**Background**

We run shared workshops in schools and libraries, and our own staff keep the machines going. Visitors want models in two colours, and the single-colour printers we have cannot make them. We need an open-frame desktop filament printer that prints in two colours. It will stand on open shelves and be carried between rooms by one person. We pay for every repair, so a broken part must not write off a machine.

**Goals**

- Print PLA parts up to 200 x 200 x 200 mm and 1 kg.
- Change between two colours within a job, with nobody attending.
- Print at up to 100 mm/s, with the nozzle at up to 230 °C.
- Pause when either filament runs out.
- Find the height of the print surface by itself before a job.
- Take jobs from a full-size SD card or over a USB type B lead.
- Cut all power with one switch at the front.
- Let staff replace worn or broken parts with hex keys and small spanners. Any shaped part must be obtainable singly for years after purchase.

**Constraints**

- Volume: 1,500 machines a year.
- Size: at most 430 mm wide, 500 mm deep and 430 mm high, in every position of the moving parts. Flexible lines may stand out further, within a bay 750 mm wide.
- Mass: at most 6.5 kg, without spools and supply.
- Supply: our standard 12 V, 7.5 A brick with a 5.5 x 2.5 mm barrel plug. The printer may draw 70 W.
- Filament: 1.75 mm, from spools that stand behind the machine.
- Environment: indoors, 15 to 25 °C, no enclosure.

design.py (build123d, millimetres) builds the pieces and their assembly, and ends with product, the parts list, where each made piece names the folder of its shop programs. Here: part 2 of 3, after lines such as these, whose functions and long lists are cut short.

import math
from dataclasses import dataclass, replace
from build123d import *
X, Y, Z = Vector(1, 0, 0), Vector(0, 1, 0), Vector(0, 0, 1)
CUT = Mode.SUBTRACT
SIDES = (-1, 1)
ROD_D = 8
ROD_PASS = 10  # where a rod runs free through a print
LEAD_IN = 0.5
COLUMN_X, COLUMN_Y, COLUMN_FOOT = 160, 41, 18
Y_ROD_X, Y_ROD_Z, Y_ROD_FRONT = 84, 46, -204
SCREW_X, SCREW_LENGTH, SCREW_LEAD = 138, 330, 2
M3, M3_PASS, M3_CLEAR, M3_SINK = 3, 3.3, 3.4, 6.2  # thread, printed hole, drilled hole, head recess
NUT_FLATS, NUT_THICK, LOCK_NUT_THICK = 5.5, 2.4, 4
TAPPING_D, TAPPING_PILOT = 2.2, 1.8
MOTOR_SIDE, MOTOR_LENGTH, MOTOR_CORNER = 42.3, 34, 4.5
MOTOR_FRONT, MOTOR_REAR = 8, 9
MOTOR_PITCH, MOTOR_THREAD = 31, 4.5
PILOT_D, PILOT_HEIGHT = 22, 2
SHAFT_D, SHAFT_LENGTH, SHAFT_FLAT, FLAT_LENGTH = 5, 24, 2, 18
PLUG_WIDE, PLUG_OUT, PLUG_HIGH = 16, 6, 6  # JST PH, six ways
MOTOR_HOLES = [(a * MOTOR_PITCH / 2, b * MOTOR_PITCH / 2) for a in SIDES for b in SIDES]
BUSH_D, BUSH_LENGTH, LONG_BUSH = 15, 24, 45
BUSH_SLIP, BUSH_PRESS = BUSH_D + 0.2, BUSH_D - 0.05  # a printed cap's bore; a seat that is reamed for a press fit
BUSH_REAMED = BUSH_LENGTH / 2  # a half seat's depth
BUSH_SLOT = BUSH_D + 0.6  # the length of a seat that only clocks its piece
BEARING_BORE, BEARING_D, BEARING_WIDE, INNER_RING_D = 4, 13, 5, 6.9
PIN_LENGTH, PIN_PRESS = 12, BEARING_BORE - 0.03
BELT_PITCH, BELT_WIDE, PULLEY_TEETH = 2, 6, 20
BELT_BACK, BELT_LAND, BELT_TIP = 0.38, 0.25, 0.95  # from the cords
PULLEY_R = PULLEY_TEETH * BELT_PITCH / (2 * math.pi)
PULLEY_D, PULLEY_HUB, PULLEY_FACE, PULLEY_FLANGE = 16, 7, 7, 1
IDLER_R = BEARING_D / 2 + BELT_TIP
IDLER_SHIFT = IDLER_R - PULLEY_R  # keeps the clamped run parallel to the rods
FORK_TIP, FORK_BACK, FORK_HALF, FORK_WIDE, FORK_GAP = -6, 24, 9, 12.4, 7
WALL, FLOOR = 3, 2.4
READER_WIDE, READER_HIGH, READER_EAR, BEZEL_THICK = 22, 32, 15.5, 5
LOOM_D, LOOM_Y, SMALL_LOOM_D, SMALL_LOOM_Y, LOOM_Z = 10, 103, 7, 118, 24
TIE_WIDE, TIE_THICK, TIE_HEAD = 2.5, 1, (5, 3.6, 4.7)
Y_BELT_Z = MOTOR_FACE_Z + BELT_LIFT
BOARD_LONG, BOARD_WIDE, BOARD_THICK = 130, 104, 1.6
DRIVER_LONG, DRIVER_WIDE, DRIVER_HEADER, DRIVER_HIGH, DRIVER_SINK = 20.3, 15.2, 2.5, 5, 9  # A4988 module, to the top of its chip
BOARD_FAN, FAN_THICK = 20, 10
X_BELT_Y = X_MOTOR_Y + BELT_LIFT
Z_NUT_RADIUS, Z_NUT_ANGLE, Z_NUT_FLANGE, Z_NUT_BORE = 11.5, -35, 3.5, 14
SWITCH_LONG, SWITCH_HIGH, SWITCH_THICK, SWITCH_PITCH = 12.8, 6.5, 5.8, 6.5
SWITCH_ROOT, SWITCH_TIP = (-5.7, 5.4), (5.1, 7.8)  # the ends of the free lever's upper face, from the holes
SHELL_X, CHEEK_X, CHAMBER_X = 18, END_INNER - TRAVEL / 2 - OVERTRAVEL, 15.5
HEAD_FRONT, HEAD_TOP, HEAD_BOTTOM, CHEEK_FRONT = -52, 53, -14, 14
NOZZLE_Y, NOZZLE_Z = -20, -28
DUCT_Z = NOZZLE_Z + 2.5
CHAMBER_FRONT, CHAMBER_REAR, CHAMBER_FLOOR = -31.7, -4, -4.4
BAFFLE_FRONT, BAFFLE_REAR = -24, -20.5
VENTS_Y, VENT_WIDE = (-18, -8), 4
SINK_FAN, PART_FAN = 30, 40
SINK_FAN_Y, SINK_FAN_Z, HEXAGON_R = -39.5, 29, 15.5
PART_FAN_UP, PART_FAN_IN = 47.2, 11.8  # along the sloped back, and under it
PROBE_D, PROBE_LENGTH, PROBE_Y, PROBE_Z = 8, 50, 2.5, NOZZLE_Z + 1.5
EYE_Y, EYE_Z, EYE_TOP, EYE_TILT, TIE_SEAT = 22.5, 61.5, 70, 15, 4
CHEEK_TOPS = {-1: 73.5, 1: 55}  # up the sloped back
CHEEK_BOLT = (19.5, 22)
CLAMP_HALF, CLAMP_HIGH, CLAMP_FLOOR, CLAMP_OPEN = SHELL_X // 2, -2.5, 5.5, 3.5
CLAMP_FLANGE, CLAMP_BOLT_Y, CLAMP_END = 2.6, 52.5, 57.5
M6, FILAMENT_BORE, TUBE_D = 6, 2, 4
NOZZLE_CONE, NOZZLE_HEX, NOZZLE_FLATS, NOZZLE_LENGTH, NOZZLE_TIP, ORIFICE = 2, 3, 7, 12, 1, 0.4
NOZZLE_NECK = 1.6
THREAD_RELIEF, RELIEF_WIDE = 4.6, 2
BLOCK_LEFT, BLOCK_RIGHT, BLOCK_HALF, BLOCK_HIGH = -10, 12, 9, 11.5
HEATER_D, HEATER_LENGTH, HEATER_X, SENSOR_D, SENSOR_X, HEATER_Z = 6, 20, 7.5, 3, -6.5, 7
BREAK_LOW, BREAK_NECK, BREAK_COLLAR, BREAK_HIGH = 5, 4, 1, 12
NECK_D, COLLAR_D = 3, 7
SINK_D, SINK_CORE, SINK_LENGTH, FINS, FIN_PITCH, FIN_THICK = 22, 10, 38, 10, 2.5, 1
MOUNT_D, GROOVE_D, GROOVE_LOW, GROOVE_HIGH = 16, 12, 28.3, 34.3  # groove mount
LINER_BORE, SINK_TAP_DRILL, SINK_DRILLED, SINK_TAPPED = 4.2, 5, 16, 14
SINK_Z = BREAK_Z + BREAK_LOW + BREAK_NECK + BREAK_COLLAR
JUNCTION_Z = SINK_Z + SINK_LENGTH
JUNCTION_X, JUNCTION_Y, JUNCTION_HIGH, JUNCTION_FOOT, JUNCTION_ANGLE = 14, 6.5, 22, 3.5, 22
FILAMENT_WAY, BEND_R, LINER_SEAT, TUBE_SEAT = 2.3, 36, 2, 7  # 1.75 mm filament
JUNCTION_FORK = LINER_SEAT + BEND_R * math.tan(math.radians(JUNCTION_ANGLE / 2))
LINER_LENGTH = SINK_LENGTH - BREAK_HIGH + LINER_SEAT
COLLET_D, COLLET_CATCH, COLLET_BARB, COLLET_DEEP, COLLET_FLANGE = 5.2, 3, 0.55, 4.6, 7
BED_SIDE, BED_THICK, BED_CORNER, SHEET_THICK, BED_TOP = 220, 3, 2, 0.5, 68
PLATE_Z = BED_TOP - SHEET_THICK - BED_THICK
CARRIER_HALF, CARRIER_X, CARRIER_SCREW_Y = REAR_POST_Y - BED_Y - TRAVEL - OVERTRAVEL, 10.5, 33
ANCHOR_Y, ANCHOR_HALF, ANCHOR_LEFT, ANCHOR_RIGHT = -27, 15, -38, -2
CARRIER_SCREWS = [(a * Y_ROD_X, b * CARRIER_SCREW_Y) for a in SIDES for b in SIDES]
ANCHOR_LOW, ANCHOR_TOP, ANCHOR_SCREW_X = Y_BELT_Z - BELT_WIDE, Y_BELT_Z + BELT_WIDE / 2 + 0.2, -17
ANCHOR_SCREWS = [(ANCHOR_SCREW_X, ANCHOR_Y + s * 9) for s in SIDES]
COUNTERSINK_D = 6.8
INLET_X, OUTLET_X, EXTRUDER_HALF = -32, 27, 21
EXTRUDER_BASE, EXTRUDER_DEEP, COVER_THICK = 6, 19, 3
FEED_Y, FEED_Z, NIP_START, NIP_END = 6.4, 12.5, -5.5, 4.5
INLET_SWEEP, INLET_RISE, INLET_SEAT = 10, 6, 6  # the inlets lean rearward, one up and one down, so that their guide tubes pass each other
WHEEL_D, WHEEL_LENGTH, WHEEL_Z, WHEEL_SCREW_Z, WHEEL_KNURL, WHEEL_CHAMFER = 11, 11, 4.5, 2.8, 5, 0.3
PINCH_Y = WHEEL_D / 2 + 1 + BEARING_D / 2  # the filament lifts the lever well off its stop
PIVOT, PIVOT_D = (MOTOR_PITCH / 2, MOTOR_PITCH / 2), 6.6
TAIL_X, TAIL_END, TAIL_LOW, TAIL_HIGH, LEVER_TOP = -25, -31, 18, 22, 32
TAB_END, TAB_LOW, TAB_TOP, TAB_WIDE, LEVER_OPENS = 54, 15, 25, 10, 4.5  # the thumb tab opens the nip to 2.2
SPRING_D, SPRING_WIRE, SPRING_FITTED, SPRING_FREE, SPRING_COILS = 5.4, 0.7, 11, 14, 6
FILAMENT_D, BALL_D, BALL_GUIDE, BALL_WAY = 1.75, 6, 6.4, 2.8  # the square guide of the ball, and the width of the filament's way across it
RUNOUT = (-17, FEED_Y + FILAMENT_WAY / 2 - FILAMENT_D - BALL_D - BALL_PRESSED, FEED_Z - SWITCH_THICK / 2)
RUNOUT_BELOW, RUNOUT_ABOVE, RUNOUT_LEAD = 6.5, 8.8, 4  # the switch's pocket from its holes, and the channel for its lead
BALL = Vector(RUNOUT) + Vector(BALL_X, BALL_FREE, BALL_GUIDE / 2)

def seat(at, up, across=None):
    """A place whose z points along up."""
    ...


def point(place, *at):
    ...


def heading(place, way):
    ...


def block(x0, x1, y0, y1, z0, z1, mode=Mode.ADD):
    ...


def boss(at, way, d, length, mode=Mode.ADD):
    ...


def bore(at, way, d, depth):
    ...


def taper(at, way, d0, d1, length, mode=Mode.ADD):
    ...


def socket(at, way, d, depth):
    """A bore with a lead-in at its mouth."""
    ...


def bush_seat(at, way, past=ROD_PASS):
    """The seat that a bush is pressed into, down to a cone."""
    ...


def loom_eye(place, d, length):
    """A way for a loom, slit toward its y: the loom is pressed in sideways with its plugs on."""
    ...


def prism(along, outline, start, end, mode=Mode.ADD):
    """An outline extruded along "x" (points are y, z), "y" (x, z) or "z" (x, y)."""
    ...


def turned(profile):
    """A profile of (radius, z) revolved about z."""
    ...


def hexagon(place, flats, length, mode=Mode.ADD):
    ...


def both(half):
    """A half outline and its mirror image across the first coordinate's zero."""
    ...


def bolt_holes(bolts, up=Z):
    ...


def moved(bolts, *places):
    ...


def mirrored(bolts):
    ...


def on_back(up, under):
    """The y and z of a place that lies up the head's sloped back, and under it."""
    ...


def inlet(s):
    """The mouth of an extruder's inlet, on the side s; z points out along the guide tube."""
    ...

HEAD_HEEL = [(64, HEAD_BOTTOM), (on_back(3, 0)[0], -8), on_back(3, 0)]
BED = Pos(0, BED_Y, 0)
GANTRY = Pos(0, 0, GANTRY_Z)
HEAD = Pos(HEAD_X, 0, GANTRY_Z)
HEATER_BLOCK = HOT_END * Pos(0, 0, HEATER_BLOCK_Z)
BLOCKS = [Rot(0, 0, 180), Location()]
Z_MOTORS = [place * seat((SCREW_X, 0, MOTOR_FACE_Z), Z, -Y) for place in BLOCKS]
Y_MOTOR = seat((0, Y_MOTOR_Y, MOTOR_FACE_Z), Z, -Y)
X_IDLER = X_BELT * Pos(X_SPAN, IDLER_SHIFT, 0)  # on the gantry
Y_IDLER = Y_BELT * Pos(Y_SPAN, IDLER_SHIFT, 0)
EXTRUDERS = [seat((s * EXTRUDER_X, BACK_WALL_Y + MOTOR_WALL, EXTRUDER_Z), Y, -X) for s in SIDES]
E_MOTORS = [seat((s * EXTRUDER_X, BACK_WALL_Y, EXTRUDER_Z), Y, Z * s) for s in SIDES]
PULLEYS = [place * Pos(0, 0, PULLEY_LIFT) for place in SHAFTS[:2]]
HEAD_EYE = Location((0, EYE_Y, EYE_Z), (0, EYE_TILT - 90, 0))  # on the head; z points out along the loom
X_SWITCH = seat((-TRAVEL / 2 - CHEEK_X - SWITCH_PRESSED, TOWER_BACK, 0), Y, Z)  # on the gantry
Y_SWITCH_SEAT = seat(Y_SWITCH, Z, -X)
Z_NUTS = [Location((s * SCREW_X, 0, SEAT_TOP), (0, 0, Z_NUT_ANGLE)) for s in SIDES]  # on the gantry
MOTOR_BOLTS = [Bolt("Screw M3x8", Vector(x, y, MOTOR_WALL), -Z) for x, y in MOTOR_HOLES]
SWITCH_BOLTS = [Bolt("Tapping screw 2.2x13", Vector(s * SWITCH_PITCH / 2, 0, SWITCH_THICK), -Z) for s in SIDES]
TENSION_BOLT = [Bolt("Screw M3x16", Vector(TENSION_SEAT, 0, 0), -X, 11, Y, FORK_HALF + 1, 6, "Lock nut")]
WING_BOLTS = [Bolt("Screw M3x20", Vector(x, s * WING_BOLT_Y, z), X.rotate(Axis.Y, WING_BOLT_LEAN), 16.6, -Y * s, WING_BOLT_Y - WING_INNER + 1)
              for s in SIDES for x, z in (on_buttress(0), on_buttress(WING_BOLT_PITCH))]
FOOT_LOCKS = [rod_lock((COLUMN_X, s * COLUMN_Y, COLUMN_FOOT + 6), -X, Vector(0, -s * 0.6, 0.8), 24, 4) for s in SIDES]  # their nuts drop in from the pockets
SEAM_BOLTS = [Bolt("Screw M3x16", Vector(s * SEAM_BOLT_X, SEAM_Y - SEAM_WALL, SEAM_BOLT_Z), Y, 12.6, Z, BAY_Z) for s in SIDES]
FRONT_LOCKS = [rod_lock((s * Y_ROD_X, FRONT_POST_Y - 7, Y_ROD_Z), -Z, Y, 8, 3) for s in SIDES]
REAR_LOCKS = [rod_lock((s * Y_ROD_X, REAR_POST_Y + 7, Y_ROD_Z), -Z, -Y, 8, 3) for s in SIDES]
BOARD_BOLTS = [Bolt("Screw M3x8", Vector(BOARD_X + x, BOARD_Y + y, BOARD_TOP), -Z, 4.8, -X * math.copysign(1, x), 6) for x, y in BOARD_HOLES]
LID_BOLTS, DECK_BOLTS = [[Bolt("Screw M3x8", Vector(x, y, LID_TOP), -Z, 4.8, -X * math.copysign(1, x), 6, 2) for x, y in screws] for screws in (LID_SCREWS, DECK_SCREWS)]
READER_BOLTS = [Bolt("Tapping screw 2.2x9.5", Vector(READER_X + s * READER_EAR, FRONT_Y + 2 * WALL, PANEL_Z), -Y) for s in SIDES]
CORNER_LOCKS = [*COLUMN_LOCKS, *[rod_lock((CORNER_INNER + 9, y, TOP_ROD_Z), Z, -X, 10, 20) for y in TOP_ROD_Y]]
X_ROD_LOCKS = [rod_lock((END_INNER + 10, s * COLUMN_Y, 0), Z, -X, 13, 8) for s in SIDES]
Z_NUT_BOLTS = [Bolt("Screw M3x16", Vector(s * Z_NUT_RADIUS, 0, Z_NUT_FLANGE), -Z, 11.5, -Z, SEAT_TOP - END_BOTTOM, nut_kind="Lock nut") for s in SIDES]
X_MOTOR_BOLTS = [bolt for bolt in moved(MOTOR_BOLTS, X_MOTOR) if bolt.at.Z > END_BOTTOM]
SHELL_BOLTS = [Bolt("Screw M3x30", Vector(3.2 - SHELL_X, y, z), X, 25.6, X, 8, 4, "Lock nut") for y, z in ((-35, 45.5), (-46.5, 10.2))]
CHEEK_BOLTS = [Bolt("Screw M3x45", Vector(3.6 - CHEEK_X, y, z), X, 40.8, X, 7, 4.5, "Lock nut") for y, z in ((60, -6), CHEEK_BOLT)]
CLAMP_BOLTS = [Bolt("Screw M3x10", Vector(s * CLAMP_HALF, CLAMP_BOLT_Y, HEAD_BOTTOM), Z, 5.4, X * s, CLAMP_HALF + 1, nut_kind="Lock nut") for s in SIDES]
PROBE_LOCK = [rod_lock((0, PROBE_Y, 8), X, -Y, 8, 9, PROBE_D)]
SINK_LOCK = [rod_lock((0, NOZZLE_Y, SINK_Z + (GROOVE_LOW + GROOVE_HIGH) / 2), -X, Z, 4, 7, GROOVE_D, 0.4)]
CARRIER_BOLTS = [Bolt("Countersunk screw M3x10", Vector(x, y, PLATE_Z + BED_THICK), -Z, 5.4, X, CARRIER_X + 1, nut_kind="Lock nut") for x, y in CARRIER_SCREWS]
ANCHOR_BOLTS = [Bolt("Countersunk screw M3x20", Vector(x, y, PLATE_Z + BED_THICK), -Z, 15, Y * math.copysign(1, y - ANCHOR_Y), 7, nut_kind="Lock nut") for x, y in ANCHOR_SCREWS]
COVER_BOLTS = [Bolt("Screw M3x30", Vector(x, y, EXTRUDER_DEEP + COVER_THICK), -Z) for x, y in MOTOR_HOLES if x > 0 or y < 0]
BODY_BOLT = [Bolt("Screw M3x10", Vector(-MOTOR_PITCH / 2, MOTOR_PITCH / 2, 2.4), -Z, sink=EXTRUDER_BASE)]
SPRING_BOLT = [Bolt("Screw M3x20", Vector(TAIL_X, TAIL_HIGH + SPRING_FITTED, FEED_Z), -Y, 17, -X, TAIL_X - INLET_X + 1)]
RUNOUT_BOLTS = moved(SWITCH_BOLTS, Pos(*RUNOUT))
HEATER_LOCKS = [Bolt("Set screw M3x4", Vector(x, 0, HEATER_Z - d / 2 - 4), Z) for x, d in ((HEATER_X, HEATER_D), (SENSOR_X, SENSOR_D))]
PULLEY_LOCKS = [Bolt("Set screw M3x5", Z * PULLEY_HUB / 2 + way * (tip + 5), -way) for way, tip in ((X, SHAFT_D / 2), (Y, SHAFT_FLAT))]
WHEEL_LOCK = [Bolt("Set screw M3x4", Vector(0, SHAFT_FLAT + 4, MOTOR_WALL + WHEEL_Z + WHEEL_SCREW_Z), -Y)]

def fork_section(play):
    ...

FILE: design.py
def bearing_pads(y):
    """Two cones that locate a bearing's inner ring between cheeks, and the hole for its pin."""
    for s in SIDES:
        taper((0, y, s * FORK_GAP / 2), -Z * s, 8, 6.2, (FORK_GAP - BEARING_WIDE) / 2)
    bore((0, y, -FORK_WIDE / 2), Z, PIN_PRESS, FORK_WIDE)


def make_idler_fork():
    with BuildPart() as fork:
        prism("x", fork_section(0), FORK_TIP, FORK_BACK)
        chamfer(fork.edges().group_by(Axis.X)[-1], LEAD_IN)
        block(FORK_TIP, IDLER_R + 2, -FORK_HALF, FORK_HALF, -FORK_GAP / 2, FORK_GAP / 2, CUT)
        bearing_pads(0)
        bore((FORK_BACK, 0, 0), -X, M3_PASS, FORK_BACK - IDLER_R)  # at full take-up the screw's tip stays 4 from the belt
        bolt_holes(TENSION_BOLT, Y)
    return fork.part


def belt_grip(half):
    """The outline of a toothed slot for a belt's end: along the belt, and across from its cords."""
    teeth = [(tooth + a, b) for tooth in range(BELT_PITCH - half, half, BELT_PITCH)
             for a, b in ((-0.75, BELT_LAND + 0.1), (-0.35, BELT_TIP + 0.1), (0.35, BELT_TIP + 0.1), (0.75, BELT_LAND + 0.1))]
    return [(half + 1, -BELT_BACK - 0.1), (-half - 1, -BELT_BACK - 0.1), (-half - 1, BELT_TIP + 0.1), (1 - half, BELT_TIP + 0.1), *teeth[1:-1], (half - 1, BELT_TIP + 0.1), (half + 1, BELT_TIP + 0.1)]


def make_belt_clamp():
    """Takes one end of the belt in the hand, and goes up into the head, whose wall shuts its slot. The belt draws it against its cheek, so the head has no backlash."""
    half = CLAMP_HALF - 0.05
    with BuildPart() as clamp:
        block(-half, half, HEAD_BOTTOM, CLAMP_HIGH, -CLAMP_FLOOR, CLAMP_OPEN)
        chamfer(clamp.edges().group_by(Axis.Y)[-1], LEAD_IN)
        block(-half, half, HEAD_BOTTOM, HEAD_BOTTOM + CLAMP_FLANGE, CLAMP_OPEN, CLAMP_END - X_BELT_Y)
        prism("z", [(a, b - PULLEY_R) for a, b in belt_grip(CLAMP_HALF)], -BELT_WIDE / 2 - 0.2, CLAMP_OPEN, CUT)
        bore((0, HEAD_BOTTOM, CLAMP_BOLT_Y - X_BELT_Y), Y, M3_CLEAR, CLAMP_FLANGE)
    return clamp.part


# ---------------------------------------------------------------- head

def belt_ways(x0, x1):
    """The belt's upper run is threaded through; its lower run comes up from below, in the clamps."""
    block(x0, x1, X_BELT_Y - 4, X_BELT_Y + 4, PULLEY_R - 2, PULLEY_R + 3.4, CUT)
    block(x0, x1, X_BELT_Y - CLAMP_OPEN, X_BELT_Y + CLAMP_OPEN, HEAD_BOTTOM, 2 - PULLEY_R, CUT)


def part_fan_pocket(x):
    half = PART_FAN / 2 + 0.15
    prism("x", [on_back(PART_FAN_UP + a, PART_FAN_IN + b) for a, b in ((-half, 0.1), (half, 0.1), (half, -FAN_THICK - 0.1), (-half, -FAN_THICK - 0.1))], -x, x, CUT)


def head_shell(s):
    """One half of the head, split through the nozzle."""
    side = [(HEAD_FRONT, -5), (HEAD_FRONT + 6, -10), (-38, -10), (-33, -6), (CHAMBER_REAR, -6), (CHAMBER_REAR, DUCT_Z), (11, DUCT_Z), (22, HEAD_BOTTOM),
            *HEAD_HEEL, on_back(CHEEK_TOPS[-1], 0), (CHEEK_FRONT, HEAD_TOP), (HEAD_FRONT, HEAD_TOP)]
    duct = [on_back(PART_FAN_UP - 18, PART_FAN_IN), on_back(PART_FAN_UP + 18, PART_FAN_IN), (9.5, 30), (9.5, -13), (6, DUCT_Z + 8.5),
            (CHAMBER_REAR, DUCT_Z + 3.5), (CHAMBER_REAR, DUCT_Z), (1.5, DUCT_Z), (1.5, DUCT_Z + 1.2), (10, DUCT_Z + 2), (16.5, -16), (16.5, 11.5)]  # its mouth aims down at the nozzle's tip
    fan_half, fan_front = SINK_FAN / 2 + 0.15, SINK_FAN_Y - FAN_THICK
    ledge = SINK_Z + GROOVE_LOW + 0.05
    plenum = [(SINK_FAN_Y, 10), (SINK_FAN_Y + 1, 10), (CHAMBER_FRONT, 4), (CHAMBER_FRONT + 3.5, ledge - 2), (CHAMBER_FRONT, ledge + 1.5),
              (CHAMBER_FRONT, SINK_FAN_Z + 5.5), (SINK_FAN_Y + 1.3, SINK_FAN_Z + 12), (SINK_FAN_Y, SINK_FAN_Z + 12)]
    with BuildPart() as shell:
        prism("x", side, *sorted((0, s * SHELL_X)))
        if s < 0:  # the loom's eye
            prism("y", [(-SHELL_X, 44), (-SHELL_X, EYE_TOP - 13), (-5, EYE_TOP), (0, EYE_TOP), (0, 44)], CHEEK_FRONT, 2 * EYE_Y - CHEEK_FRONT)
            loom_eye(HEAD_EYE * Pos(0, 0, -3), LOOM_D, SHELL_X + 3)
            with Locations(HEAD_EYE):
                block(-12.4, 12.4, -6.4, 6.4, -4, TIE_SEAT, CUT)  # takes the loom's tie
        else:
            block(0, 5, EYE_Y, EYE_Y + 4, 40, HEAD_TOP, CUT)  # way for the part fan's lead
            block(0, 5, EYE_Y, EYE_Y + 8, HEAD_TOP - 4, HEAD_TOP, CUT)
        prism("y", [(s * SHELL_X, HEAD_TOP - 3), (s * (SHELL_X - 3), HEAD_TOP), (s * SHELL_X, HEAD_TOP)], HEAD_FRONT, CHEEK_FRONT, CUT)
        hexagon(seat((0, HEAD_FRONT, SINK_FAN_Z), Y, Z), HEXAGON_R * math.sqrt(3), 3, CUT)
        block(-fan_half, fan_half, fan_front - 0.1, SINK_FAN_Y + 0.1, SINK_FAN_Z - fan_half, SINK_FAN_Z + fan_half, CUT)
        block(-SHELL_X, SHELL_X, fan_front + 2, SINK_FAN_Y - 2.5, SINK_FAN_Z - 11, SINK_FAN_Z + 13, CUT)  # window beside the fan
        prism("x", plenum, -13.8, 13.8, CUT)  # turns the air down into the room before the fins
        for y0, y1 in ((CHAMBER_FRONT, BAFFLE_FRONT), (BAFFLE_REAR, CHAMBER_REAR)):  # between these rooms its only way is through all ten fins; a floor keeps it off the heater block
            block(-CHAMBER_X, CHAMBER_X, y0, y1, CHAMBER_FLOOR, ledge - 2, CUT)
        bore((0, NOZZLE_Y, SINK_Z), Z, SINK_D + 0.8, ledge - 2 - SINK_Z)
        block(-10, 10, CHAMBER_REAR - 3, CHAMBER_REAR, SINK_Z, CHAMBER_FLOOR, CUT)  # way for the heater's and the thermistor's wires
        block(-MOUNT_D / 2 - 0.2, MOUNT_D / 2 + 0.2, CHAMBER_FRONT, CHAMBER_REAR, 0, ledge, CUT)
        block(-CHAMBER_X, CHAMBER_X, CHAMBER_FRONT + 1.8, CHAMBER_REAR, SINK_Z + GROOVE_HIGH - 0.05, JUNCTION_Z + JUNCTION_FOOT + 0.05, CUT)
        bore((0, NOZZLE_Y, SINK_Z), Z, GROOVE_D + 0.1, SINK_LENGTH)  # groove mount, 12 x 6
        block(-JUNCTION_X - 0.1, JUNCTION_X + 0.1, NOZZLE_Y - JUNCTION_Y - 0.1, NOZZLE_Y + JUNCTION_Y + 0.1, JUNCTION_Z, HEAD_TOP, CUT)
        block(-11, 11, CHAMBER_REAR - 6.5, CHAMBER_REAR, 0, HEAD_TOP, CUT)  # wire shaft
        for y in VENTS_Y:
            block(s * CHAMBER_X, s * SHELL_X, y - VENT_WIDE / 2, y + VENT_WIDE / 2, 4, SINK_FAN_Z + 3, CUT)
        prism("x", duct, -CHAMBER_X, CHAMBER_X, CUT)
        boss((0, *CHEEK_BOLT), X * s, 6.6, SHELL_X)
        part_fan_pocket(SHELL_X)
        back = Vector(0, *on_back(PART_FAN_UP, -1))
        bore(back, Vector(0, *on_back(PART_FAN_UP, 0)) - back, 34, 3)  # the part fan's inlet
        bore((0, PROBE_Y, PROBE_Z), Z, PROBE_D + 0.1, PROBE_LENGTH + 2)
        bore((0, PROBE_Y, PROBE_Z), Z, 4.5, HEAD_TOP - PROBE_Z)
        if s < 0:  # a slot, which takes up the scatter in the two seats' distance
            with BuildSketch(Plane(origin=(0, -COLUMN_Y, 0), x_dir=Y, z_dir=-X)) as slot:
                SlotOverall(BUSH_SLOT, BUSH_SLIP)
            extrude(slot.sketch, amount=BUSH_REAMED, mode=CUT)
            taper((0, -COLUMN_Y, 0), -X, BUSH_SLIP + 2 * LEAD_IN, BUSH_SLIP - 2 * LEAD_IN, 2 * LEAD_IN, CUT)
        else:
            socket((0, -COLUMN_Y, 0), X, BUSH_D, BUSH_REAMED)  # reamed H7
        taper((s * BUSH_REAMED, -COLUMN_Y, 0), X * s, BUSH_D, ROD_PASS, (BUSH_D - ROD_PASS) / 2 / math.tan(math.radians(59)), CUT)
        bore((-SHELL_X, -COLUMN_Y, 0), X, ROD_PASS, 2 * SHELL_X)
        socket((0, COLUMN_Y, 0), X * s, BUSH_D, SHELL_X)  # reamed H7
        block(-SHELL_X, SHELL_X, X_BELT_Y - CLAMP_FLOOR - 0.1, X_BELT_Y + CLAMP_OPEN + 0.1, DUCT_Z, CLAMP_HIGH + 0.1, CUT)  # the belt clamps' pocket, open below
        block(-SHELL_X, SHELL_X, X_BELT_Y, CLAMP_END + 0.2, DUCT_Z, HEAD_BOTTOM + CLAMP_FLANGE, CUT)
        belt_ways(-SHELL_X, SHELL_X)
        bolt_holes(SHELL_BOLTS + CHEEK_BOLTS + CLAMP_BOLTS + PROBE_LOCK + SINK_LOCK, -X * s)
    return shell.part


def make_left_shell():
    return head_shell(-1)


def make_right_shell():
    return head_shell(1)


def head_cheek(s):
    """Caps the rear bush, a belt clamp and the part fan."""
    with BuildPart() as cheek:
        prism("x", [(CHEEK_FRONT, -6), (22, HEAD_BOTTOM), *HEAD_HEEL, on_back(CHEEK_TOPS[s], 0), (CHEEK_FRONT, on_back(CHEEK_TOPS[s], 0)[1])], *sorted((s * SHELL_X, s * CHEEK_X)))
        part_fan_pocket(PART_FAN / 2 + 0.15)
        prism("x", [on_back(PART_FAN_UP + a, b) for a, b in ((-24, 3), (CHEEK_TOPS[s] - 58, 3), (CHEEK_TOPS[s] - 58, 8), (-24, 8))], -CHEEK_X, CHEEK_X, CUT)  # window beside the fan
        socket((s * SHELL_X, COLUMN_Y, 0), X * s, BUSH_SLIP, LONG_BUSH / 2 - SHELL_X + 0.05)
        bore((-CHEEK_X, COLUMN_Y, 0), X, ROD_PASS, 2 * CHEEK_X)
        belt_ways(-CHEEK_X, CHEEK_X)
        bolt_holes(CHEEK_BOLTS, -X * s)
    return cheek.part


def make_left_cheek():
    return head_cheek(-1)


def make_right_cheek():
    return head_cheek(1)


def collet_seat(tube_deep):
    """The seat of a collet, about its mouth: a neck, the groove that its barbs catch in, and the bore for a 4 mm tube."""
    neck, groove = COLLET_D + 0.3, COLLET_D + 2 * COLLET_BARB + 0.3
    bore((0, 0, 0), Z, COLLET_FLANGE + 0.4, 4)
    bore((0, 0, 0), -Z, neck, COLLET_CATCH + 0.15)
    taper((0, 0, -COLLET_CATCH - 0.15), -Z, neck, groove, COLLET_BARB, CUT)
    taper((0, 0, -COLLET_CATCH - 0.15 - COLLET_BARB), -Z, groove, LINER_BORE, 1.5, CUT)
    bore((0, 0, 0), -Z, LINER_BORE, tube_deep)


def junction_mouth(s):
    """Where a filament path leaves the junction's top; z points out along it."""
    way = Vector(s * math.sin(math.radians(JUNCTION_ANGLE)), 0, math.cos(math.radians(JUNCTION_ANGLE)))
    return seat(Z * JUNCTION_FORK + way * ((JUNCTION_HIGH - JUNCTION_FORK) / way.Z), way)


def on_bend(s, aside, angle):
    """The x and z of a place on one of the junction's two bends, aside from its middle line."""
    return s * (BEND_R - (BEND_R - aside) * math.cos(math.radians(angle))), LINER_SEAT + (BEND_R - aside) * math.sin(math.radians(angle))


def make_junction():
    half, past = FILAMENT_WAY / 2, JUNCTION_ANGLE + 1
    crotch = math.degrees(math.acos((BEND_R - 0.45) / (BEND_R + half)))  # where two beads fit between the paths
    with BuildPart() as junction:
        block(-JUNCTION_X, JUNCTION_X, -JUNCTION_Y, JUNCTION_Y, 0, JUNCTION_HIGH)
        chamfer(junction.edges().group_by(Axis.Z)[-1], 1)
        block(-JUNCTION_X, JUNCTION_X, -JUNCTION_Y - 2.5, JUNCTION_Y + 2.5, 0, JUNCTION_FOOT)  # foot, trapped by the shells
        socket((0, 0, 0), Z, TUBE_D + 0.1, LINER_SEAT)
        with BuildSketch(Plane.XZ) as paths:  # both filaments' bends
            with BuildLine():
                for s in SIDES:
                    ThreePointArc(on_bend(s, half, 0), on_bend(s, half, past / 2), on_bend(s, half, past))
                    Line(on_bend(s, half, past), on_bend(s, -half, past))
                    ThreePointArc(on_bend(s, -half, past), on_bend(s, -half, (past + crotch) / 2), on_bend(s, -half, crotch))
                Line(*[on_bend(s, -half, crotch) for s in SIDES])
                Line(*[on_bend(s, half, 0) for s in SIDES])
            make_face()
        extrude(paths.sketch, amount=half, both=True, mode=CUT)
        for s in SIDES:
            with Locations(junction_mouth(s)):
                collet_seat(TUBE_SEAT)
    return junction.part


def make_heat_sink():
    fins = [p for k in range(FINS) for p in ((SINK_D / 2, k * FIN_PITCH), (SINK_D / 2, k * FIN_PITCH + FIN_THICK), (SINK_CORE / 2, k * FIN_PITCH + FIN_THICK), (SINK_CORE / 2, (k + 1) * FIN_PITCH))]
    cone = (SINK_TAP_DRILL - LINER_BORE) / 2 / math.tan(math.radians(59))
    with BuildPart() as sink:
        turned([(M6 / 2, 0), *fins, (MOUNT_D / 2, FINS * FIN_PITCH), (MOUNT_D / 2, GROOVE_LOW), (GROOVE_D / 2, GROOVE_LOW), (GROOVE_D / 2, GROOVE_HIGH), (MOUNT_D / 2, GROOVE_HIGH),
                (MOUNT_D / 2, SINK_LENGTH), (LINER_BORE / 2, SINK_LENGTH), (LINER_BORE / 2, SINK_DRILLED + cone), (SINK_TAP_DRILL / 2, SINK_DRILLED), (SINK_TAP_DRILL / 2, SINK_TAPPED), (M6 / 2, SINK_TAPPED)])
    return sink.part


def make_heat_break():
    collar = BREAK_LOW + BREAK_NECK
    upper, top = collar + BREAK_COLLAR, collar + BREAK_COLLAR + BREAK_HIGH
    with BuildPart() as tube:
        turned([(FILAMENT_BORE / 2, 0), (M6 / 2 - 0.6, 0), (M6 / 2, 0.6), (M6 / 2, BREAK_LOW), (NECK_D / 2, BREAK_LOW), (NECK_D / 2, collar), (COLLAR_D / 2, collar), (COLLAR_D / 2, upper),
                (THREAD_RELIEF / 2, upper), (THREAD_RELIEF / 2, upper + RELIEF_WIDE), (M6 / 2, upper + RELIEF_WIDE), (M6 / 2, top - 0.6), (M6 / 2 - 0.6, top), (FILAMENT_BORE / 2, top)])
    return tube.part


def make_heater_block():
    with BuildPart() as heater:
        block(BLOCK_LEFT, BLOCK_RIGHT, -BLOCK_HALF, BLOCK_HALF, 0, BLOCK_HIGH)
        bore((0, 0, 0), Z, M6, BLOCK_HIGH)
        for x, d in ((HEATER_X, HEATER_D), (SENSOR_X, SENSOR_D)):  # cartridges 6 x 20 and 3 x 15
            bore((x, -BLOCK_HALF, HEATER_Z), Y, d, 2 * BLOCK_HALF)
            bore((x, 0, 0), Z, M3, HEATER_Z)
    return heater.part


def make_nozzle():
    shoulder = NOZZLE_CONE + NOZZLE_HEX
    with BuildPart() as nozzle:
        hexagon(Pos(0, 0, NOZZLE_CONE), NOZZLE_FLATS, NOZZLE_HEX)
        turned([(0, 0), (NOZZLE_TIP / 2, 0), (NOZZLE_TIP / 2 + NOZZLE_CONE, NOZZLE_CONE), (THREAD_RELIEF / 2, shoulder), (THREAD_RELIEF / 2, shoulder + NOZZLE_NECK), (M6 / 2, shoulder + NOZZLE_NECK),
                (M6 / 2, NOZZLE_LENGTH - 0.6), (M6 / 2 - 0.6, NOZZLE_LENGTH), (0, NOZZLE_LENGTH)])
        bore((0, 0, NOZZLE_LENGTH), -Z, FILAMENT_BORE, NOZZLE_LENGTH - NOZZLE_CONE)
        taper((0, 0, NOZZLE_CONE), -Z, FILAMENT_BORE, ORIFICE, (FILAMENT_BORE - ORIFICE) / 2 / math.tan(math.radians(59)), CUT)
        bore((0, 0, 0), Z, ORIFICE, NOZZLE_CONE)
    return nozzle.part


# ---------------------------------------------------------------- bed

def make_bed_plate():
    with BuildPart() as plate:
        with BuildSketch():
            RectangleRounded(BED_SIDE, BED_SIDE, BED_CORNER)
        extrude(amount=BED_THICK)
        with Locations(*[(x, y, BED_THICK) for x, y in CARRIER_SCREWS + ANCHOR_SCREWS]):  # ISO 10642 M3
            CounterSinkHole(M3_CLEAR / 2, COUNTERSINK_D / 2, counter_sink_angle=90)
    return plate.part


def make_bed_sheet():
    with BuildPart() as sheet:
        with BuildSketch():
            RectangleRounded(BED_SIDE, BED_SIDE, BED_CORNER)
        extrude(amount=SHEET_THICK)
    return sheet.part


def make_bed_carrier():
    top = PLATE_Z - Y_ROD_Z
    with BuildPart() as carrier:
        prism("y", both([(4.5, -10), (CARRIER_X, -4), (CARRIER_X, top)]), -CARRIER_HALF, CARRIER_HALF)
        bore((0, -CARRIER_HALF, 0), Y, ROD_PASS + 2, 2 * CARRIER_HALF)
        for s in SIDES:
            bush_seat((0, s * CARRIER_HALF, 0), -Y * s, ROD_PASS + 2)
        bolt_holes(moved(CARRIER_BOLTS[2:], Pos(-Y_ROD_X, 0, -Y_ROD_Z)), Y)
    return carrier.part


def keeper_tongue(play, mode):
    block(ANCHOR_SCREW_X - 5 - play, ANCHOR_SCREW_X + 5 + play, ANCHOR_Y - 2.5 - play, ANCHOR_Y + 2.5 + play, ANCHOR_TOP - 2 - play, ANCHOR_TOP, mode)


def make_belt_anchor():
    """The belt's two ends are pressed in from above, before the bed goes on."""
    with BuildPart() as anchor:
        block(ANCHOR_LEFT, ANCHOR_RIGHT, ANCHOR_Y - ANCHOR_HALF, ANCHOR_Y + ANCHOR_HALF, ANCHOR_LOW, ANCHOR_TOP)
        prism("z", [(b - PULLEY_R, a + ANCHOR_Y) for a, b in belt_grip(ANCHOR_HALF + 1)], Y_BELT_Z - BELT_WIDE / 2 - 0.2, ANCHOR_TOP, CUT)
        keeper_tongue(0.2, CUT)
        bolt_holes(ANCHOR_BOLTS)
    return anchor.part


def make_belt_keeper():
    """Shuts the anchor's slot, and spaces the anchor from the bed."""
    with BuildPart() as keeper:
        block(ANCHOR_SCREW_X - 9, ANCHOR_RIGHT, ANCHOR_Y - ANCHOR_HALF, ANCHOR_Y + ANCHOR_HALF, ANCHOR_TOP, PLATE_Z)
        keeper_tongue(0, Mode.ADD)
        chamfer(keeper.edges().group_by(Axis.Z)[0], LEAD_IN)
        bolt_holes([replace(b, nut=0) for b in ANCHOR_BOLTS], -Z)
    return keeper.part


# ---------------------------------------------------------------- extruders

def extruder_body(s):
    x, y, z = RUNOUT
    guide = FEED_Y + 3.1
    stop = TAB_LOW - (OUTLET_X - PIVOT[0]) * math.tan(math.radians(LEVER_OPENS))  # the thumb tab comes down on the outlet
    with BuildPart() as body:
        block(INLET_X, OUTLET_X, -EXTRUDER_HALF, EXTRUDER_HALF, 0, EXTRUDER_BASE)
        prism("z", [(INLET_X, -EXTRUDER_HALF), (OUTLET_X, -EXTRUDER_HALF), (OUTLET_X, stop), (21.8, stop), (21.8, guide), (TAIL_X + 5, guide), (TAIL_X + 5, TAIL_LOW), (INLET_X, TAIL_LOW)], EXTRUDER_BASE, EXTRUDER_DEEP)
        boss((*PIVOT, 0), Z, PIVOT_D, EXTRUDER_DEEP)
        socket((0, 0, 0), Z, WHEEL_D + 3, EXTRUDER_DEEP)
        bore((0, PINCH_Y, EXTRUDER_BASE), Z, BEARING_D + 2, EXTRUDER_DEEP)
        block(NIP_START, NIP_END, 0, guide, EXTRUDER_BASE, EXTRUDER_DEEP, CUT)
        with Locations(inlet(s)):
            collet_seat(INLET_SEAT)
        mouths = []  # the filament's way, from the guide tube across the ball to the wheel
        for at, wide in ((point(inlet(s), 0, 0, 0.4 - INLET_SEAT), FILAMENT_WAY), *[((BALL.X + k * BALL_GUIDE / 2, FEED_Y, BALL.Z), BALL_WAY) for k in SIDES], ((NIP_START, FEED_Y, FEED_Z), FILAMENT_WAY)):
            with BuildSketch(Plane(origin=at, x_dir=Y, z_dir=X), mode=Mode.PRIVATE) as mouth:
                Rectangle(FILAMENT_WAY, wide)
            mouths.append(mouth.sketch)
        loft(mouths, ruled=True, mode=CUT)
        taper((NIP_END, FEED_Y, FEED_Z), X, 4.4, FILAMENT_WAY, 3, CUT)
        bore((OUTLET_X, FEED_Y, FEED_Z), -X, FILAMENT_WAY, OUTLET_X)
        with Locations(seat((OUTLET_X, FEED_Y, FEED_Z), X)):
            collet_seat(14)
        block(x - 7, x + 7, y - RUNOUT_BELOW, y + RUNOUT_ABOVE, z, EXTRUDER_DEEP, CUT)  # the filament switch
        block(INLET_X, x, y - RUNOUT_BELOW, y - RUNOUT_BELOW + RUNOUT_LEAD, z, EXTRUDER_DEEP, CUT)  # its lead
        block(BALL.X - BALL_GUIDE / 2, BALL.X + BALL_GUIDE / 2, y, BALL.Y + BALL_D / 2, z, z + BALL_GUIDE, CUT)  # and its ball
        bolt_holes(COVER_BOLTS + BODY_BOLT + SPRING_BOLT + RUNOUT_BOLTS)
    return body.part


def make_left_extruder():
    return extruder_body(-1)


def make_right_extruder():
    with BuildPart() as body:
        add(mirror(extruder_body(1), Plane.YZ, mode=Mode.PRIVATE))
    return body.part

def make_extruder_lever():
    half, low = FORK_WIDE / 2, FEED_Y + 3.9
    tab = [(21, TAB_LOW), (OUTLET_X + 1, TAB_LOW), (TAB_END, TAB_TOP - 4), (TAB_END, TAB_TOP + 1), (TAB_END - 2, TAB_TOP + 1), (TAB_END - 4, TAB_TOP), (24, TAB_TOP), (21, LEVER_TOP - 4)]
    with BuildPart() as lever:
        prism("z", [(21, low + 3), (18.5, low), (5, low), (3, PINCH_Y - 4.8), (-3, PINCH_Y - 4.8), (-5, low), (-10, low + 1), (-18, TAIL_LOW), (TAIL_END, TAIL_LOW), (TAIL_END, TAIL_HIGH),
                    (-20, TAIL_HIGH), (-11, LEVER_TOP), (17, LEVER_TOP), (21, LEVER_TOP - 4)], -half, half)
        prism("z", tab, -TAB_WIDE / 2, TAB_WIDE / 2)
        bore((0, PINCH_Y, -FORK_GAP / 2), Z, BEARING_D + 2, FORK_GAP)
        block(-7.5, 7.5, 0, PINCH_Y, -FORK_GAP / 2, FORK_GAP / 2, CUT)
        bearing_pads(PINCH_Y)
        bore((*PIVOT, -half), Z, PIVOT_D + 0.3, FORK_WIDE)
        with BuildSketch(Plane.XZ.offset(-TAIL_LOW)):  # the tail swings past the spring's screw
            with Locations((TAIL_X - 0.4, 0)):
                SlotOverall(4.4, 3.6)
        extrude(amount=TAIL_HIGH - TAIL_LOW, dir=Y, mode=CUT)
    return lever.part


def make_extruder_cover():
    with BuildPart() as cover:
        block(INLET_X, OUTLET_X, -EXTRUDER_HALF, EXTRUDER_HALF, -COVER_THICK / 2, COVER_THICK / 2)
        chamfer(cover.edges().filter_by(Axis.Z), 2)
        with Locations(*[(bolt.at.X, bolt.at.Y) for bolt in COVER_BOLTS]):
            Hole(M3_PASS / 2)
        Hole(SHAFT_D / 2 + 0.5)
    return cover.part


def make_drive_wheel():
    with BuildPart() as wheel:
        boss((0, 0, 0), Z, WHEEL_D, WHEEL_LENGTH)  # knurled at its outer end
        chamfer(wheel.edges().filter_by(GeomType.CIRCLE), WHEEL_CHAMFER)
        bore((0, 0, 0), Z, SHAFT_D, WHEEL_LENGTH)
        bore((0, 0, WHEEL_SCREW_Z), Y, M3, WHEEL_D)
    return wheel.part


def tube(outer, inner, length):
    with BuildPart() as sleeve:
        boss((0, 0, 0), Z, outer, length)
        bore((0, 0, 0), Z, inner, length)
    return sleeve.part


def make_lever_spring():
    return tube(SPRING_D, SPRING_D - 2 * SPRING_WIRE, SPRING_FITTED)


# ---------------------------------------------------------------- bought parts

def motor_slice(top, tall, corner):
    half = MOTOR_SIDE / 2
    prism("z", both([(half - corner, -half), (half, corner - half), (half, half - corner), (half - corner, half)]), top - tall, top)


def motor_caps(shaft):
    with BuildPart() as caps:
        motor_slice(0, MOTOR_FRONT, MOTOR_CORNER)
        motor_slice(MOTOR_REAR - MOTOR_LENGTH, MOTOR_REAR, MOTOR_CORNER)
        boss((0, 0, 0), Z, PILOT_D, PILOT_HEIGHT)
        bore((0, 0, PILOT_HEIGHT), -Z, shaft + 0.1, PILOT_HEIGHT + MOTOR_FRONT - 1)
        bore((0, 0, -MOTOR_LENGTH), Z, 9, 1.5)
        for x, y in MOTOR_HOLES:
            bore((x, y, 0), -Z, M3, MOTOR_THREAD)
            bore((x, y, -MOTOR_LENGTH), Z, 5.6, 1.6)
            taper((x, y, 1.6 - MOTOR_LENGTH), -Z, 5, 3, 1.5)  # heads of the case screws
    return caps.part


def make_motor_stator():
    with BuildPart() as stator:
        motor_slice(-MOTOR_FRONT, MOTOR_LENGTH - MOTOR_FRONT - MOTOR_REAR, MOTOR_CORNER + 1)
    return stator.part


def make_motor_socket():
    out, low = -MOTOR_SIDE / 2 - PLUG_OUT, 2 - MOTOR_LENGTH
    with BuildPart() as plug:
        block(-PLUG_WIDE / 2, PLUG_WIDE / 2, out, -MOTOR_SIDE / 2, low, low + PLUG_HIGH)
        block(1 - PLUG_WIDE / 2, PLUG_WIDE / 2 - 1, out, out + 2, low + 1, low + PLUG_HIGH - 1, CUT)
        block(-4, 4, out, out + 2, low + 1, low + PLUG_HIGH, CUT)  # key
    return plug.part


def make_motor_shaft():
    with BuildPart() as shaft:
        boss((0, 0, SHAFT_LENGTH), -Z, SHAFT_D, SHAFT_LENGTH + MOTOR_FRONT - 1.05)
        chamfer(shaft.edges().group_by(Axis.Z)[-1], 0.3)
        block(-SHAFT_D, SHAFT_D, SHAFT_FLAT, SHAFT_D, SHAFT_LENGTH - FLAT_LENGTH, SHAFT_LENGTH, CUT)
    return shaft.part


def make_lead_screw():
    with BuildPart() as screw:
        boss((0, 0, SCREW_LENGTH), -Z, ROD_D, SCREW_LENGTH + MOTOR_FRONT - 1.05)  # Tr8 x 2
        chamfer(screw.edges().group_by(Axis.Z)[-1], 1)
    return screw.part


def make_z_nut():
    with BuildPart() as nut:
        with BuildSketch():
            SlotOverall(2 * Z_NUT_RADIUS + 7, 17)
            with GridLocations(2 * Z_NUT_RADIUS, 0, 2, 1):
                Circle(M3_PASS / 2, mode=CUT)
        extrude(amount=Z_NUT_FLANGE)
        boss((0, 0, Z_NUT_FLANGE + 1.5), -Z, 11, 17)
        block(-2, 2, -6, 6, -12, -8, CUT)  # takes the follower's dogs
        bore((0, 0, -12), Z, ROD_D, 17)
    return nut.part


def make_z_nut_follower():
    with BuildPart() as follower:
        boss((0, 0, -9), -Z, 11, 13)
        for s in SIDES:
            block(s * 1.9, s * 6, -6, 6, -13, -9, CUT)
        boss((0, 0, -20), -Z, 13.4, 2)
        bore((0, 0, -9), -Z, ROD_D, 13)
    return follower.part


def make_pulley():
    root = PULLEY_R - BELT_TIP - 0.05
    with BuildPart() as pulley:
        boss((0, 0, 0), Z, PULLEY_D, PULLEY_HUB + PULLEY_FLANGE)
        with BuildSketch(Plane.XY.offset(PULLEY_HUB + PULLEY_FLANGE)):
            Circle(PULLEY_R - BELT_LAND)
            with PolarLocations(root, PULLEY_TEETH):
                Polygon((0, -0.4), (1, -0.8), (1, 0.8), (0, 0.4), align=None, mode=CUT)
        extrude(amount=PULLEY_FACE)
        boss((0, 0, PULLEY_HUB + PULLEY_FLANGE + PULLEY_FACE), Z, PULLEY_D, PULLEY_FLANGE)
        bore((0, 0, 0), Z, SHAFT_D, PULLEY_D)
        for way in (X, Y):
            bore((0, 0, PULLEY_HUB / 2), way, M3, PULLEY_D)
    return pulley.part


def belt(span):
    """A belt round the pulley, at the origin, and the idler; its ends butt together in the clamp on the lower run."""
    rise = 2 * math.atan2(IDLER_SHIFT, span)
    round_pulley = PULLEY_R * (math.pi - rise)
    round_idler = IDLER_R * (math.pi + rise)

    def on(s, out):
        """The point s along the belt from under the pulley, and out from its cords."""
        if s < 0:
            return -s, -PULLEY_R - out
        if s < round_pulley:
            return -(PULLEY_R + out) * math.sin(s / PULLEY_R), -(PULLEY_R + out) * math.cos(s / PULLEY_R)
        s -= round_pulley
        if s < span:
            return s * math.cos(rise) - (PULLEY_R + out) * math.sin(rise), s * math.sin(rise) + (PULLEY_R + out) * math.cos(rise)
        turn = (s - span) / IDLER_R - rise
        return span + (IDLER_R + out) * math.sin(turn), IDLER_SHIFT + (IDLER_R + out) * math.cos(turn)

    marks = [0, round_pulley, round_pulley + span, round_pulley + span + round_idler]
    tooth = ((-0.62, BELT_LAND), (-0.28, BELT_TIP), (0.28, BELT_TIP), (0.62, BELT_LAND))
    teeth = [(*on(k * BELT_PITCH + a, -b), 0) for k in range(1 - span // BELT_PITCH, int(marks[3] / BELT_PITCH)) for a, b in tooth]
    with BuildPart() as loop:
        with BuildLine() as back:
            ThreePointArc(on(marks[0], BELT_BACK), on(round_pulley / 2, BELT_BACK), on(marks[1], BELT_BACK))
            Line(on(marks[1], BELT_BACK), on(marks[2], BELT_BACK))
            ThreePointArc(on(marks[2], BELT_BACK), on(marks[2] + round_idler / 2, BELT_BACK), on(marks[3], BELT_BACK))
            Line(on(marks[3], BELT_BACK), on(marks[0], BELT_BACK))
        extrude(Face(back.wire(), [Wire.make_polygon(teeth)]).moved(Pos(0, 0, -BELT_WIDE / 2)), amount=BELT_WIDE, dir=Z)
    return loop.part


def linear_bush(end):
    r = BUSH_D / 2
    with BuildPart() as bush:
        turned([(ROD_D / 2 + 0.02, 0.4), (6, 0.4), (6, 0), (r - 0.3, 0), (r, 0.3), (r, 3.2), (r - 0.35, 3.2), (r - 0.35, 4.3), (r, 4.3),
                (r, end - 4.3), (r - 0.35, end - 4.3), (r - 0.35, end - 3.2), (r, end - 3.2), (r, end - 0.3), (r - 0.3, end), (6, end), (6, end - 0.4), (ROD_D / 2 + 0.02, end - 0.4)])
    return bush.part


def make_pin():
    with BuildPart() as pin:
        boss((0, 0, 0), Z, BEARING_BORE, PIN_LENGTH)
        chamfer(pin.edges().filter_by(GeomType.CIRCLE), 0.4)
    return pin.part


def fan_frame(side):
    with BuildPart() as frame:
        with BuildSketch():
            RectangleRounded(side, side, 2.5)
            Circle(max(side / 2 - 1.2, 0.46 * side), mode=CUT)
            with GridLocations(0.8 * side, 0.8 * side, 2, 2):
                Circle(min(1.6, 0.055 * side), mode=CUT)
        extrude(amount=FAN_THICK)
        with BuildSketch():  # motor base and struts, at the outlet
            Circle(0.27 * side)
            with PolarLocations(0.36 * side, 3, 90):
                Rectangle(0.24 * side, 3)
        extrude(amount=1.8)
    return frame.part


def fan_rotor(side):
    with BuildPart() as rotor:
        boss((0, 0, 1.9), Z, 0.53 * side, 7.6)
        fillet(rotor.edges().group_by(Axis.Z)[-1], 0.6)
        with PolarLocations(0.34 * side, 7):
            with Locations(Location((0, 0, 5.8), (42, 0, 0))):
                Box(0.2 * side, 0.22 * side, 0.6)
    return rotor.part


def make_stepper_driver():
    top = DRIVER_HEADER + BOARD_THICK
    with BuildPart() as module:
        block(-DRIVER_LONG / 2, DRIVER_LONG / 2, -DRIVER_WIDE / 2, DRIVER_WIDE / 2, DRIVER_HEADER, top)
        for s in SIDES:  # pin headers, soldered into the main board
            block(-DRIVER_LONG / 2, DRIVER_LONG / 2, s * (DRIVER_WIDE / 2 - DRIVER_HEADER), s * DRIVER_WIDE / 2, 0, DRIVER_HEADER)
        block(-2.5, 2.5, -2.5, 2.5, top, DRIVER_HIGH)  # chip
        boss((7.8, 0, top), Z, 3, 1.2)  # current trimmer
    return module.part


def make_driver_sink():
    with BuildPart() as sink:
        block(-DRIVER_SINK / 2, DRIVER_SINK / 2, -DRIVER_SINK / 2, DRIVER_SINK / 2, 0, DRIVER_SINK)
        with Locations((0, 0, 1.5)):
            with GridLocations(0, 2, 1, 4):
                Box(DRIVER_SINK, 1.2, DRIVER_SINK, align=(Align.CENTER, Align.CENTER, Align.MIN), mode=CUT)
    return sink.part


def make_ball():
    with BuildPart() as ball:
        Sphere(BALL_D / 2)
    return ball.part


def make_switch_case():
    with BuildPart() as case:
        block(-SWITCH_LONG / 2, SWITCH_LONG / 2, -1.5, SWITCH_HIGH - 1.5, 0, SWITCH_THICK)
        chamfer(case.edges().filter_by(Axis.Z), 0.4)
        for s in SIDES:
            bore((s * SWITCH_PITCH / 2, 0, 0), Z, TAPPING_D + 0.1, SWITCH_THICK)
        block(-5.7, -5.4, 2, SWITCH_HIGH, SWITCH_THICK / 2 - 1.6, SWITCH_THICK / 2 + 1.6, CUT)  # seat of the lever
        for x in (-5.08, 0, 5.08):  # terminals
            block(x - 0.25, x + 0.25, -5, -1.5, SWITCH_THICK / 2 - 0.6, SWITCH_THICK / 2 + 0.6)
    return case.part


def make_switch_lever():
    with BuildPart() as lever:
        prism("z", [(-5.7, 2), (-5.4, 2), (-5.4, 5.15), (5.1, 7.5), SWITCH_TIP, SWITCH_ROOT], SWITCH_THICK / 2 - 1.6, SWITCH_THICK / 2 + 1.6)
    return lever.part


def snap_body(long, wide, deep):
    """The body of a snap-in switch behind its rim, with a barb at each end."""
    block(-long / 2, long / 2, -wide / 2, wide / 2, -deep, 0)
    for s in SIDES:
        prism("y", [(s * long / 2, -WALL), (s * (long / 2 + 0.6), -WALL), (s * long / 2, -8)], -wide / 4, wide / 4)


def make_rocker_housing():
    with BuildPart() as housing:
        block(-10.5, 10.5, -7.5, 7.5, 0, 2)
        fillet(housing.edges().filter_by(Axis.Z), 1)
        snap_body(19.1, 12.8, 12.5)
        block(-8, 8, -5, 5, -4.6, 2, CUT)
        bore((0, -5.8, 1), Y, 1.3, 11.6)
        for x in (-7, 0, 7):  # 4.8 mm tabs
            block(x - 0.4, x + 0.4, -2.4, 2.4, -20, -12.5)
    return housing.part


def make_rocker():
    with BuildPart() as rocker:
        prism("y", [(-7.5, 2.3), (0, 2.6), (7, 5), (7.7, 0.5), (-7.3, -2)], -4.9, 4.9)
        boss((0, -5.7, 1), Y, 1.2, 11.4)
    return rocker.part


def make_button_case():
    with BuildPart() as case:
        block(-7, 7, -5, 5, 0, 1)
        snap_body(12, 8, 10)
        block(-4.6, 4.6, -2.9, 2.9, -4, 1, CUT)
        for s in SIDES:  # terminals
            block(s * 2.5 - 0.25, s * 2.5 + 0.25, -1, 1, -14, -10)
    return case.part


def make_button_cap():
    with BuildPart() as cap:
        block(-4.55, 4.55, -2.85, 2.85, -2.5, 2.5)
        chamfer(cap.edges().group_by(Axis.Z)[-1], 0.5)
    return cap.part


def make_card_reader():
    with BuildPart() as reader:
        block(-READER_WIDE / 2, READER_WIDE / 2, -READER_HIGH / 2, READER_HIGH / 2, -30, 4)
        block(-READER_EAR - 3.5, READER_EAR + 3.5, -6, 6, -2 * WALL, -WALL)  # ears
        block(-9, -6.6, -12.2, 12.2, -22, 4, CUT)  # SD card, 32 x 24 x 2.1; it stands 6 out
        for s in SIDES:
            bore((s * READER_EAR, 0, 0), -Z, TAPPING_D + 0.2, 2 * WALL)
    return reader.part


def make_jack():
    with BuildPart() as jack:
        turned([(0, -14), (6, -14), (6, 0), (6.9, 0), (6.9, 1.5), (6.4, 2), (3.15, 2), (3.15, -8), (1.22, -8), (1.22, 1), (0, 1)])
        for y in (-3, 3):  # solder tags
            block(-1.1, 1.1, y - 0.2, y + 0.2, -18.5, -14)
    return jack.part


def make_collet():
    r, barb = COLLET_D / 2, COLLET_D / 2 + COLLET_BARB
    with BuildPart() as collet:
        turned([(2.05, -COLLET_DEEP), (r - 0.15, -COLLET_DEEP), (barb, -COLLET_CATCH - COLLET_BARB - 0.15), (barb, -COLLET_CATCH - COLLET_BARB), (r, -COLLET_CATCH), (r, 0),
                (COLLET_FLANGE / 2, 0), (COLLET_FLANGE / 2, 1), (r + 0.3, 3), (2.05, 3)])
        with PolarLocations(0, 2, 45, 180):  # four fingers, which the tube keeps spread
            block(-COLLET_D, COLLET_D, -0.5, 0.5, -COLLET_DEEP, 0, CUT)
    return collet.part


def make_liner():
    with BuildPart() as liner:
        add(tube(TUBE_D, FILAMENT_BORE, LINER_LENGTH))
        taper((0, 0, LINER_LENGTH), -Z, 3.4, FILAMENT_BORE, 1.2, CUT)  # catches the filament's tip
    return liner.part


def cable_tie(bundle):
    r, (long, high, wide) = bundle / 2, TIE_HEAD
    with BuildPart() as tie:
        with BuildSketch():
            for size, mode in ((r + TIE_THICK, Mode.ADD), (r, CUT)):
                Circle(size, mode=mode)
                Rectangle(size, size, align=Align.MAX, mode=mode)
        extrude(amount=TIE_WIDE / 2, both=True)
        with Locations((-r - TIE_THICK / 2, -r - high / 2)):
            Box(long, high, wide)
    return tie.part


def cartridge(d, length):
    with BuildPart() as case:
        boss((0, 0, 0), Z, d, length)
        chamfer(case.edges().group_by(Axis.Z)[0], 0.3)
    return case.part


def nut(flats, thread, thick):
    with BuildPart() as hexnut:
        hexagon(Location(), flats, thick)
        bore((0, 0, 0), Z, thread, thick)
    return hexnut.part


def make_lock_nut():
    with BuildPart() as locknut:
        hexagon(Location(), NUT_FLATS, NUT_THICK)
        taper((0, 0, NUT_THICK), Z, 5.2, 4.4, LOCK_NUT_THICK - NUT_THICK)
        bore((0, 0, 0), Z, M3, LOCK_NUT_THICK)
    return locknut.part


def screw(kind):
    length = float(kind.rpartition("x")[2])
    shank = [(0, -length), (M3 / 2 - 0.35, -length), (M3 / 2, 0.35 - length)]
    outline, key, top = {
        "Screw": ([*shank, (M3 / 2, 0), (2.75, 0), (2.75, 2.7), (2.5, 3), (0, 3)], 2.5, 3),
        "Set": ([*shank, (M3 / 2, 0), (0, 0)], 1.5, 0),
        "Countersunk": ([*shank, (M3 / 2, -1.86), (3.36, 0), (0, 0)], 2, 0),
        "Tapping": ([(0, -length), (0.2, -length), (TAPPING_D / 2, 1.76 - length), (TAPPING_D / 2, 0), (2.1, 0), (2.1, 1.06), (1.4, 1.83), (0, 1.83)], 1.5, 1.83),
    }[kind.split()[0]]
    with BuildPart() as fastener:
        turned(outline)
        hexagon(Pos(0, 0, top - 1.3), key, 1.3, CUT)
    return fastener.part


# ---------------------------------------------------------------- assembly

def per_extruder(bolts):
    return [moved(bolts, EXTRUDERS[0]), moved(mirrored(bolts), EXTRUDERS[1])]


FASTENINGS = {
    "front locks": FRONT_LOCKS, "rear locks": REAR_LOCKS, "seam": SEAM_BOLTS, "board": BOARD_BOLTS, "lid": LID_BOLTS, "deck": DECK_BOLTS, "reader": READER_BOLTS,
    "y motor": moved(MOTOR_BOLTS, Y_MOTOR), "y switch": moved(SWITCH_BOLTS, Y_SWITCH_SEAT), "y tension": moved(TENSION_BOLT, Y_IDLER),
    "x pulley": moved(PULLEY_LOCKS, PULLEYS[0]), "y pulley": moved(PULLEY_LOCKS, PULLEYS[1]),
    "carriers": moved(CARRIER_BOLTS, BED), "anchor": moved(ANCHOR_BOLTS, BED),
    "x motor": moved(X_MOTOR_BOLTS, GANTRY), "x switch": moved(SWITCH_BOLTS, GANTRY * X_SWITCH), "x tension": moved(TENSION_BOLT, GANTRY * X_IDLER),
    "shells": moved(SHELL_BOLTS, HEAD), "cheeks": moved(CHEEK_BOLTS, HEAD), "clamps": moved(CLAMP_BOLTS, HEAD),
    "probe": moved(PROBE_LOCK, HEAD), "sink": moved(SINK_LOCK, HEAD), "heater": moved(HEATER_LOCKS, HEATER_BLOCK),
    **{f"{name} {side}": bolts for k, side in enumerate(("left", "right")) for name, bolts in {
        "wing": moved(WING_BOLTS, BLOCKS[k]), "foot": moved(FOOT_LOCKS, BLOCKS[k]), "z motor": moved(MOTOR_BOLTS, Z_MOTORS[k]), "z nut": moved(Z_NUT_BOLTS, GANTRY * Z_NUTS[k]),
        "corner": CORNER_LOCKS if k else mirrored(CORNER_LOCKS), "x rods": moved(X_ROD_LOCKS if k else mirrored(X_ROD_LOCKS), GANTRY),
        "cover": per_extruder(COVER_BOLTS)[k], "body": per_extruder(BODY_BOLT)[k], "spring": per_extruder(SPRING_BOLT)[k], "runout": per_extruder(RUNOUT_BOLTS)[k],
        "wheel": moved(WHEEL_LOCK, E_MOTORS[k])}.items()},
}
BOLTS = [bolt for bolts in FASTENINGS.values() for bolt in bolts]


def screws(kind):
    shape = screw(kind)
    return [seat(bolt.at, -bolt.way) * shape for bolt in BOLTS if bolt.kind == kind]


def nut_seats(kind):
    return [bolt.nut_seat for bolt in BOLTS if bolt.nut and bolt.nut_kind == kind]


def copies(shape, places):
    return [place * shape for place in places]


def screw_name(bolt):
    return f"{bolt.kind}-{[b is bolt for b in BOLTS if b.kind == bolt.kind].index(True) + 1}"


def nut_name(bolt):
    return f"{bolt.nut_kind}-{[b is bolt for b in BOLTS if b.nut and b.nut_kind == bolt.nut_kind].index(True) + 1}"


def fasteners(*groups):
    return [name for group in groups for bolt in FASTENINGS[group] for name in [screw_name(bolt), *([nut_name(bolt)] if bolt.nut else [])]]


def put(names, way=None, travel=60, **more):
    names = [names] if isinstance(names, str) else names
    return {"put": names, **({"from": way, "travel": travel} if way else {}), **more}


def put_nuts(*groups):
    return [put(nut_name(bolt), bolt.slot, bolt.reach + 3) for group in groups for bolt in FASTENINGS[group]]


def put_screws(*groups):
    return [put(screw_name(bolt), -bolt.way, bolt.length + bolt.sink + 1) for group in groups for bolt in FASTENINGS[group]]


def put_z_nut(n, side):
    return [put([f"Z nut-{n}", f"Z nut follower-{n}", f"Z nut spring-{n}"], Z, 30), *put_nuts(f"z nut {side}"), *put_screws(f"z nut {side}")]


def group(name, *steps):
    return {"group": name, "steps": list(steps)}


def numbered(name, *numbers):
    return [f"{name}-{n}" for n in numbers]


def motor(n):
    return [f"Motor {part}-{n}" for part in ("caps", "stator", "socket", "shaft")]


def bearing(n):
    return [f"Inner ring-{n}", f"Outer ring-{n}"]


def switch(n):
    return [f"Switch case-{n}", f"Switch lever-{n}"]


def thread(male, d, pitch, start, end):
    return {"male": male, "d": d, "pitch": pitch, "from": start, "to": end}


def printed(name, finish="#4a4d55 plastic", material="PLA"):
    return {name: {"folder": name.lower().replace(" ", "_"), "material": material, "finish": finish}}


def made(name, material, finish, **more):
    return {name: {"folder": name.lower().replace(" ", "_"), "material": material, "finish": finish, **more}}


def bought(name, sold_as, material, finish, grams, **more):
    return {name: {"bought": sold_as, "material": material, "finish": finish, "grams": grams, **more}}


def hinge(name, on, place, axis=None, **more):
    return {"name": name, "type": "hinge", "on": on, "moves": name, "at": place.position, "axis": axis or heading(place, Z), **more}


def cable(d, finish, **runs):
    """A cable through points on one body after the other; a point may be a pair of place and direction."""
    return {"d": d, "finish": finish, "through": [[body, *p] if len(tuple(p)) == 2 else [body, p] for body, points in runs.items() for p in points]}
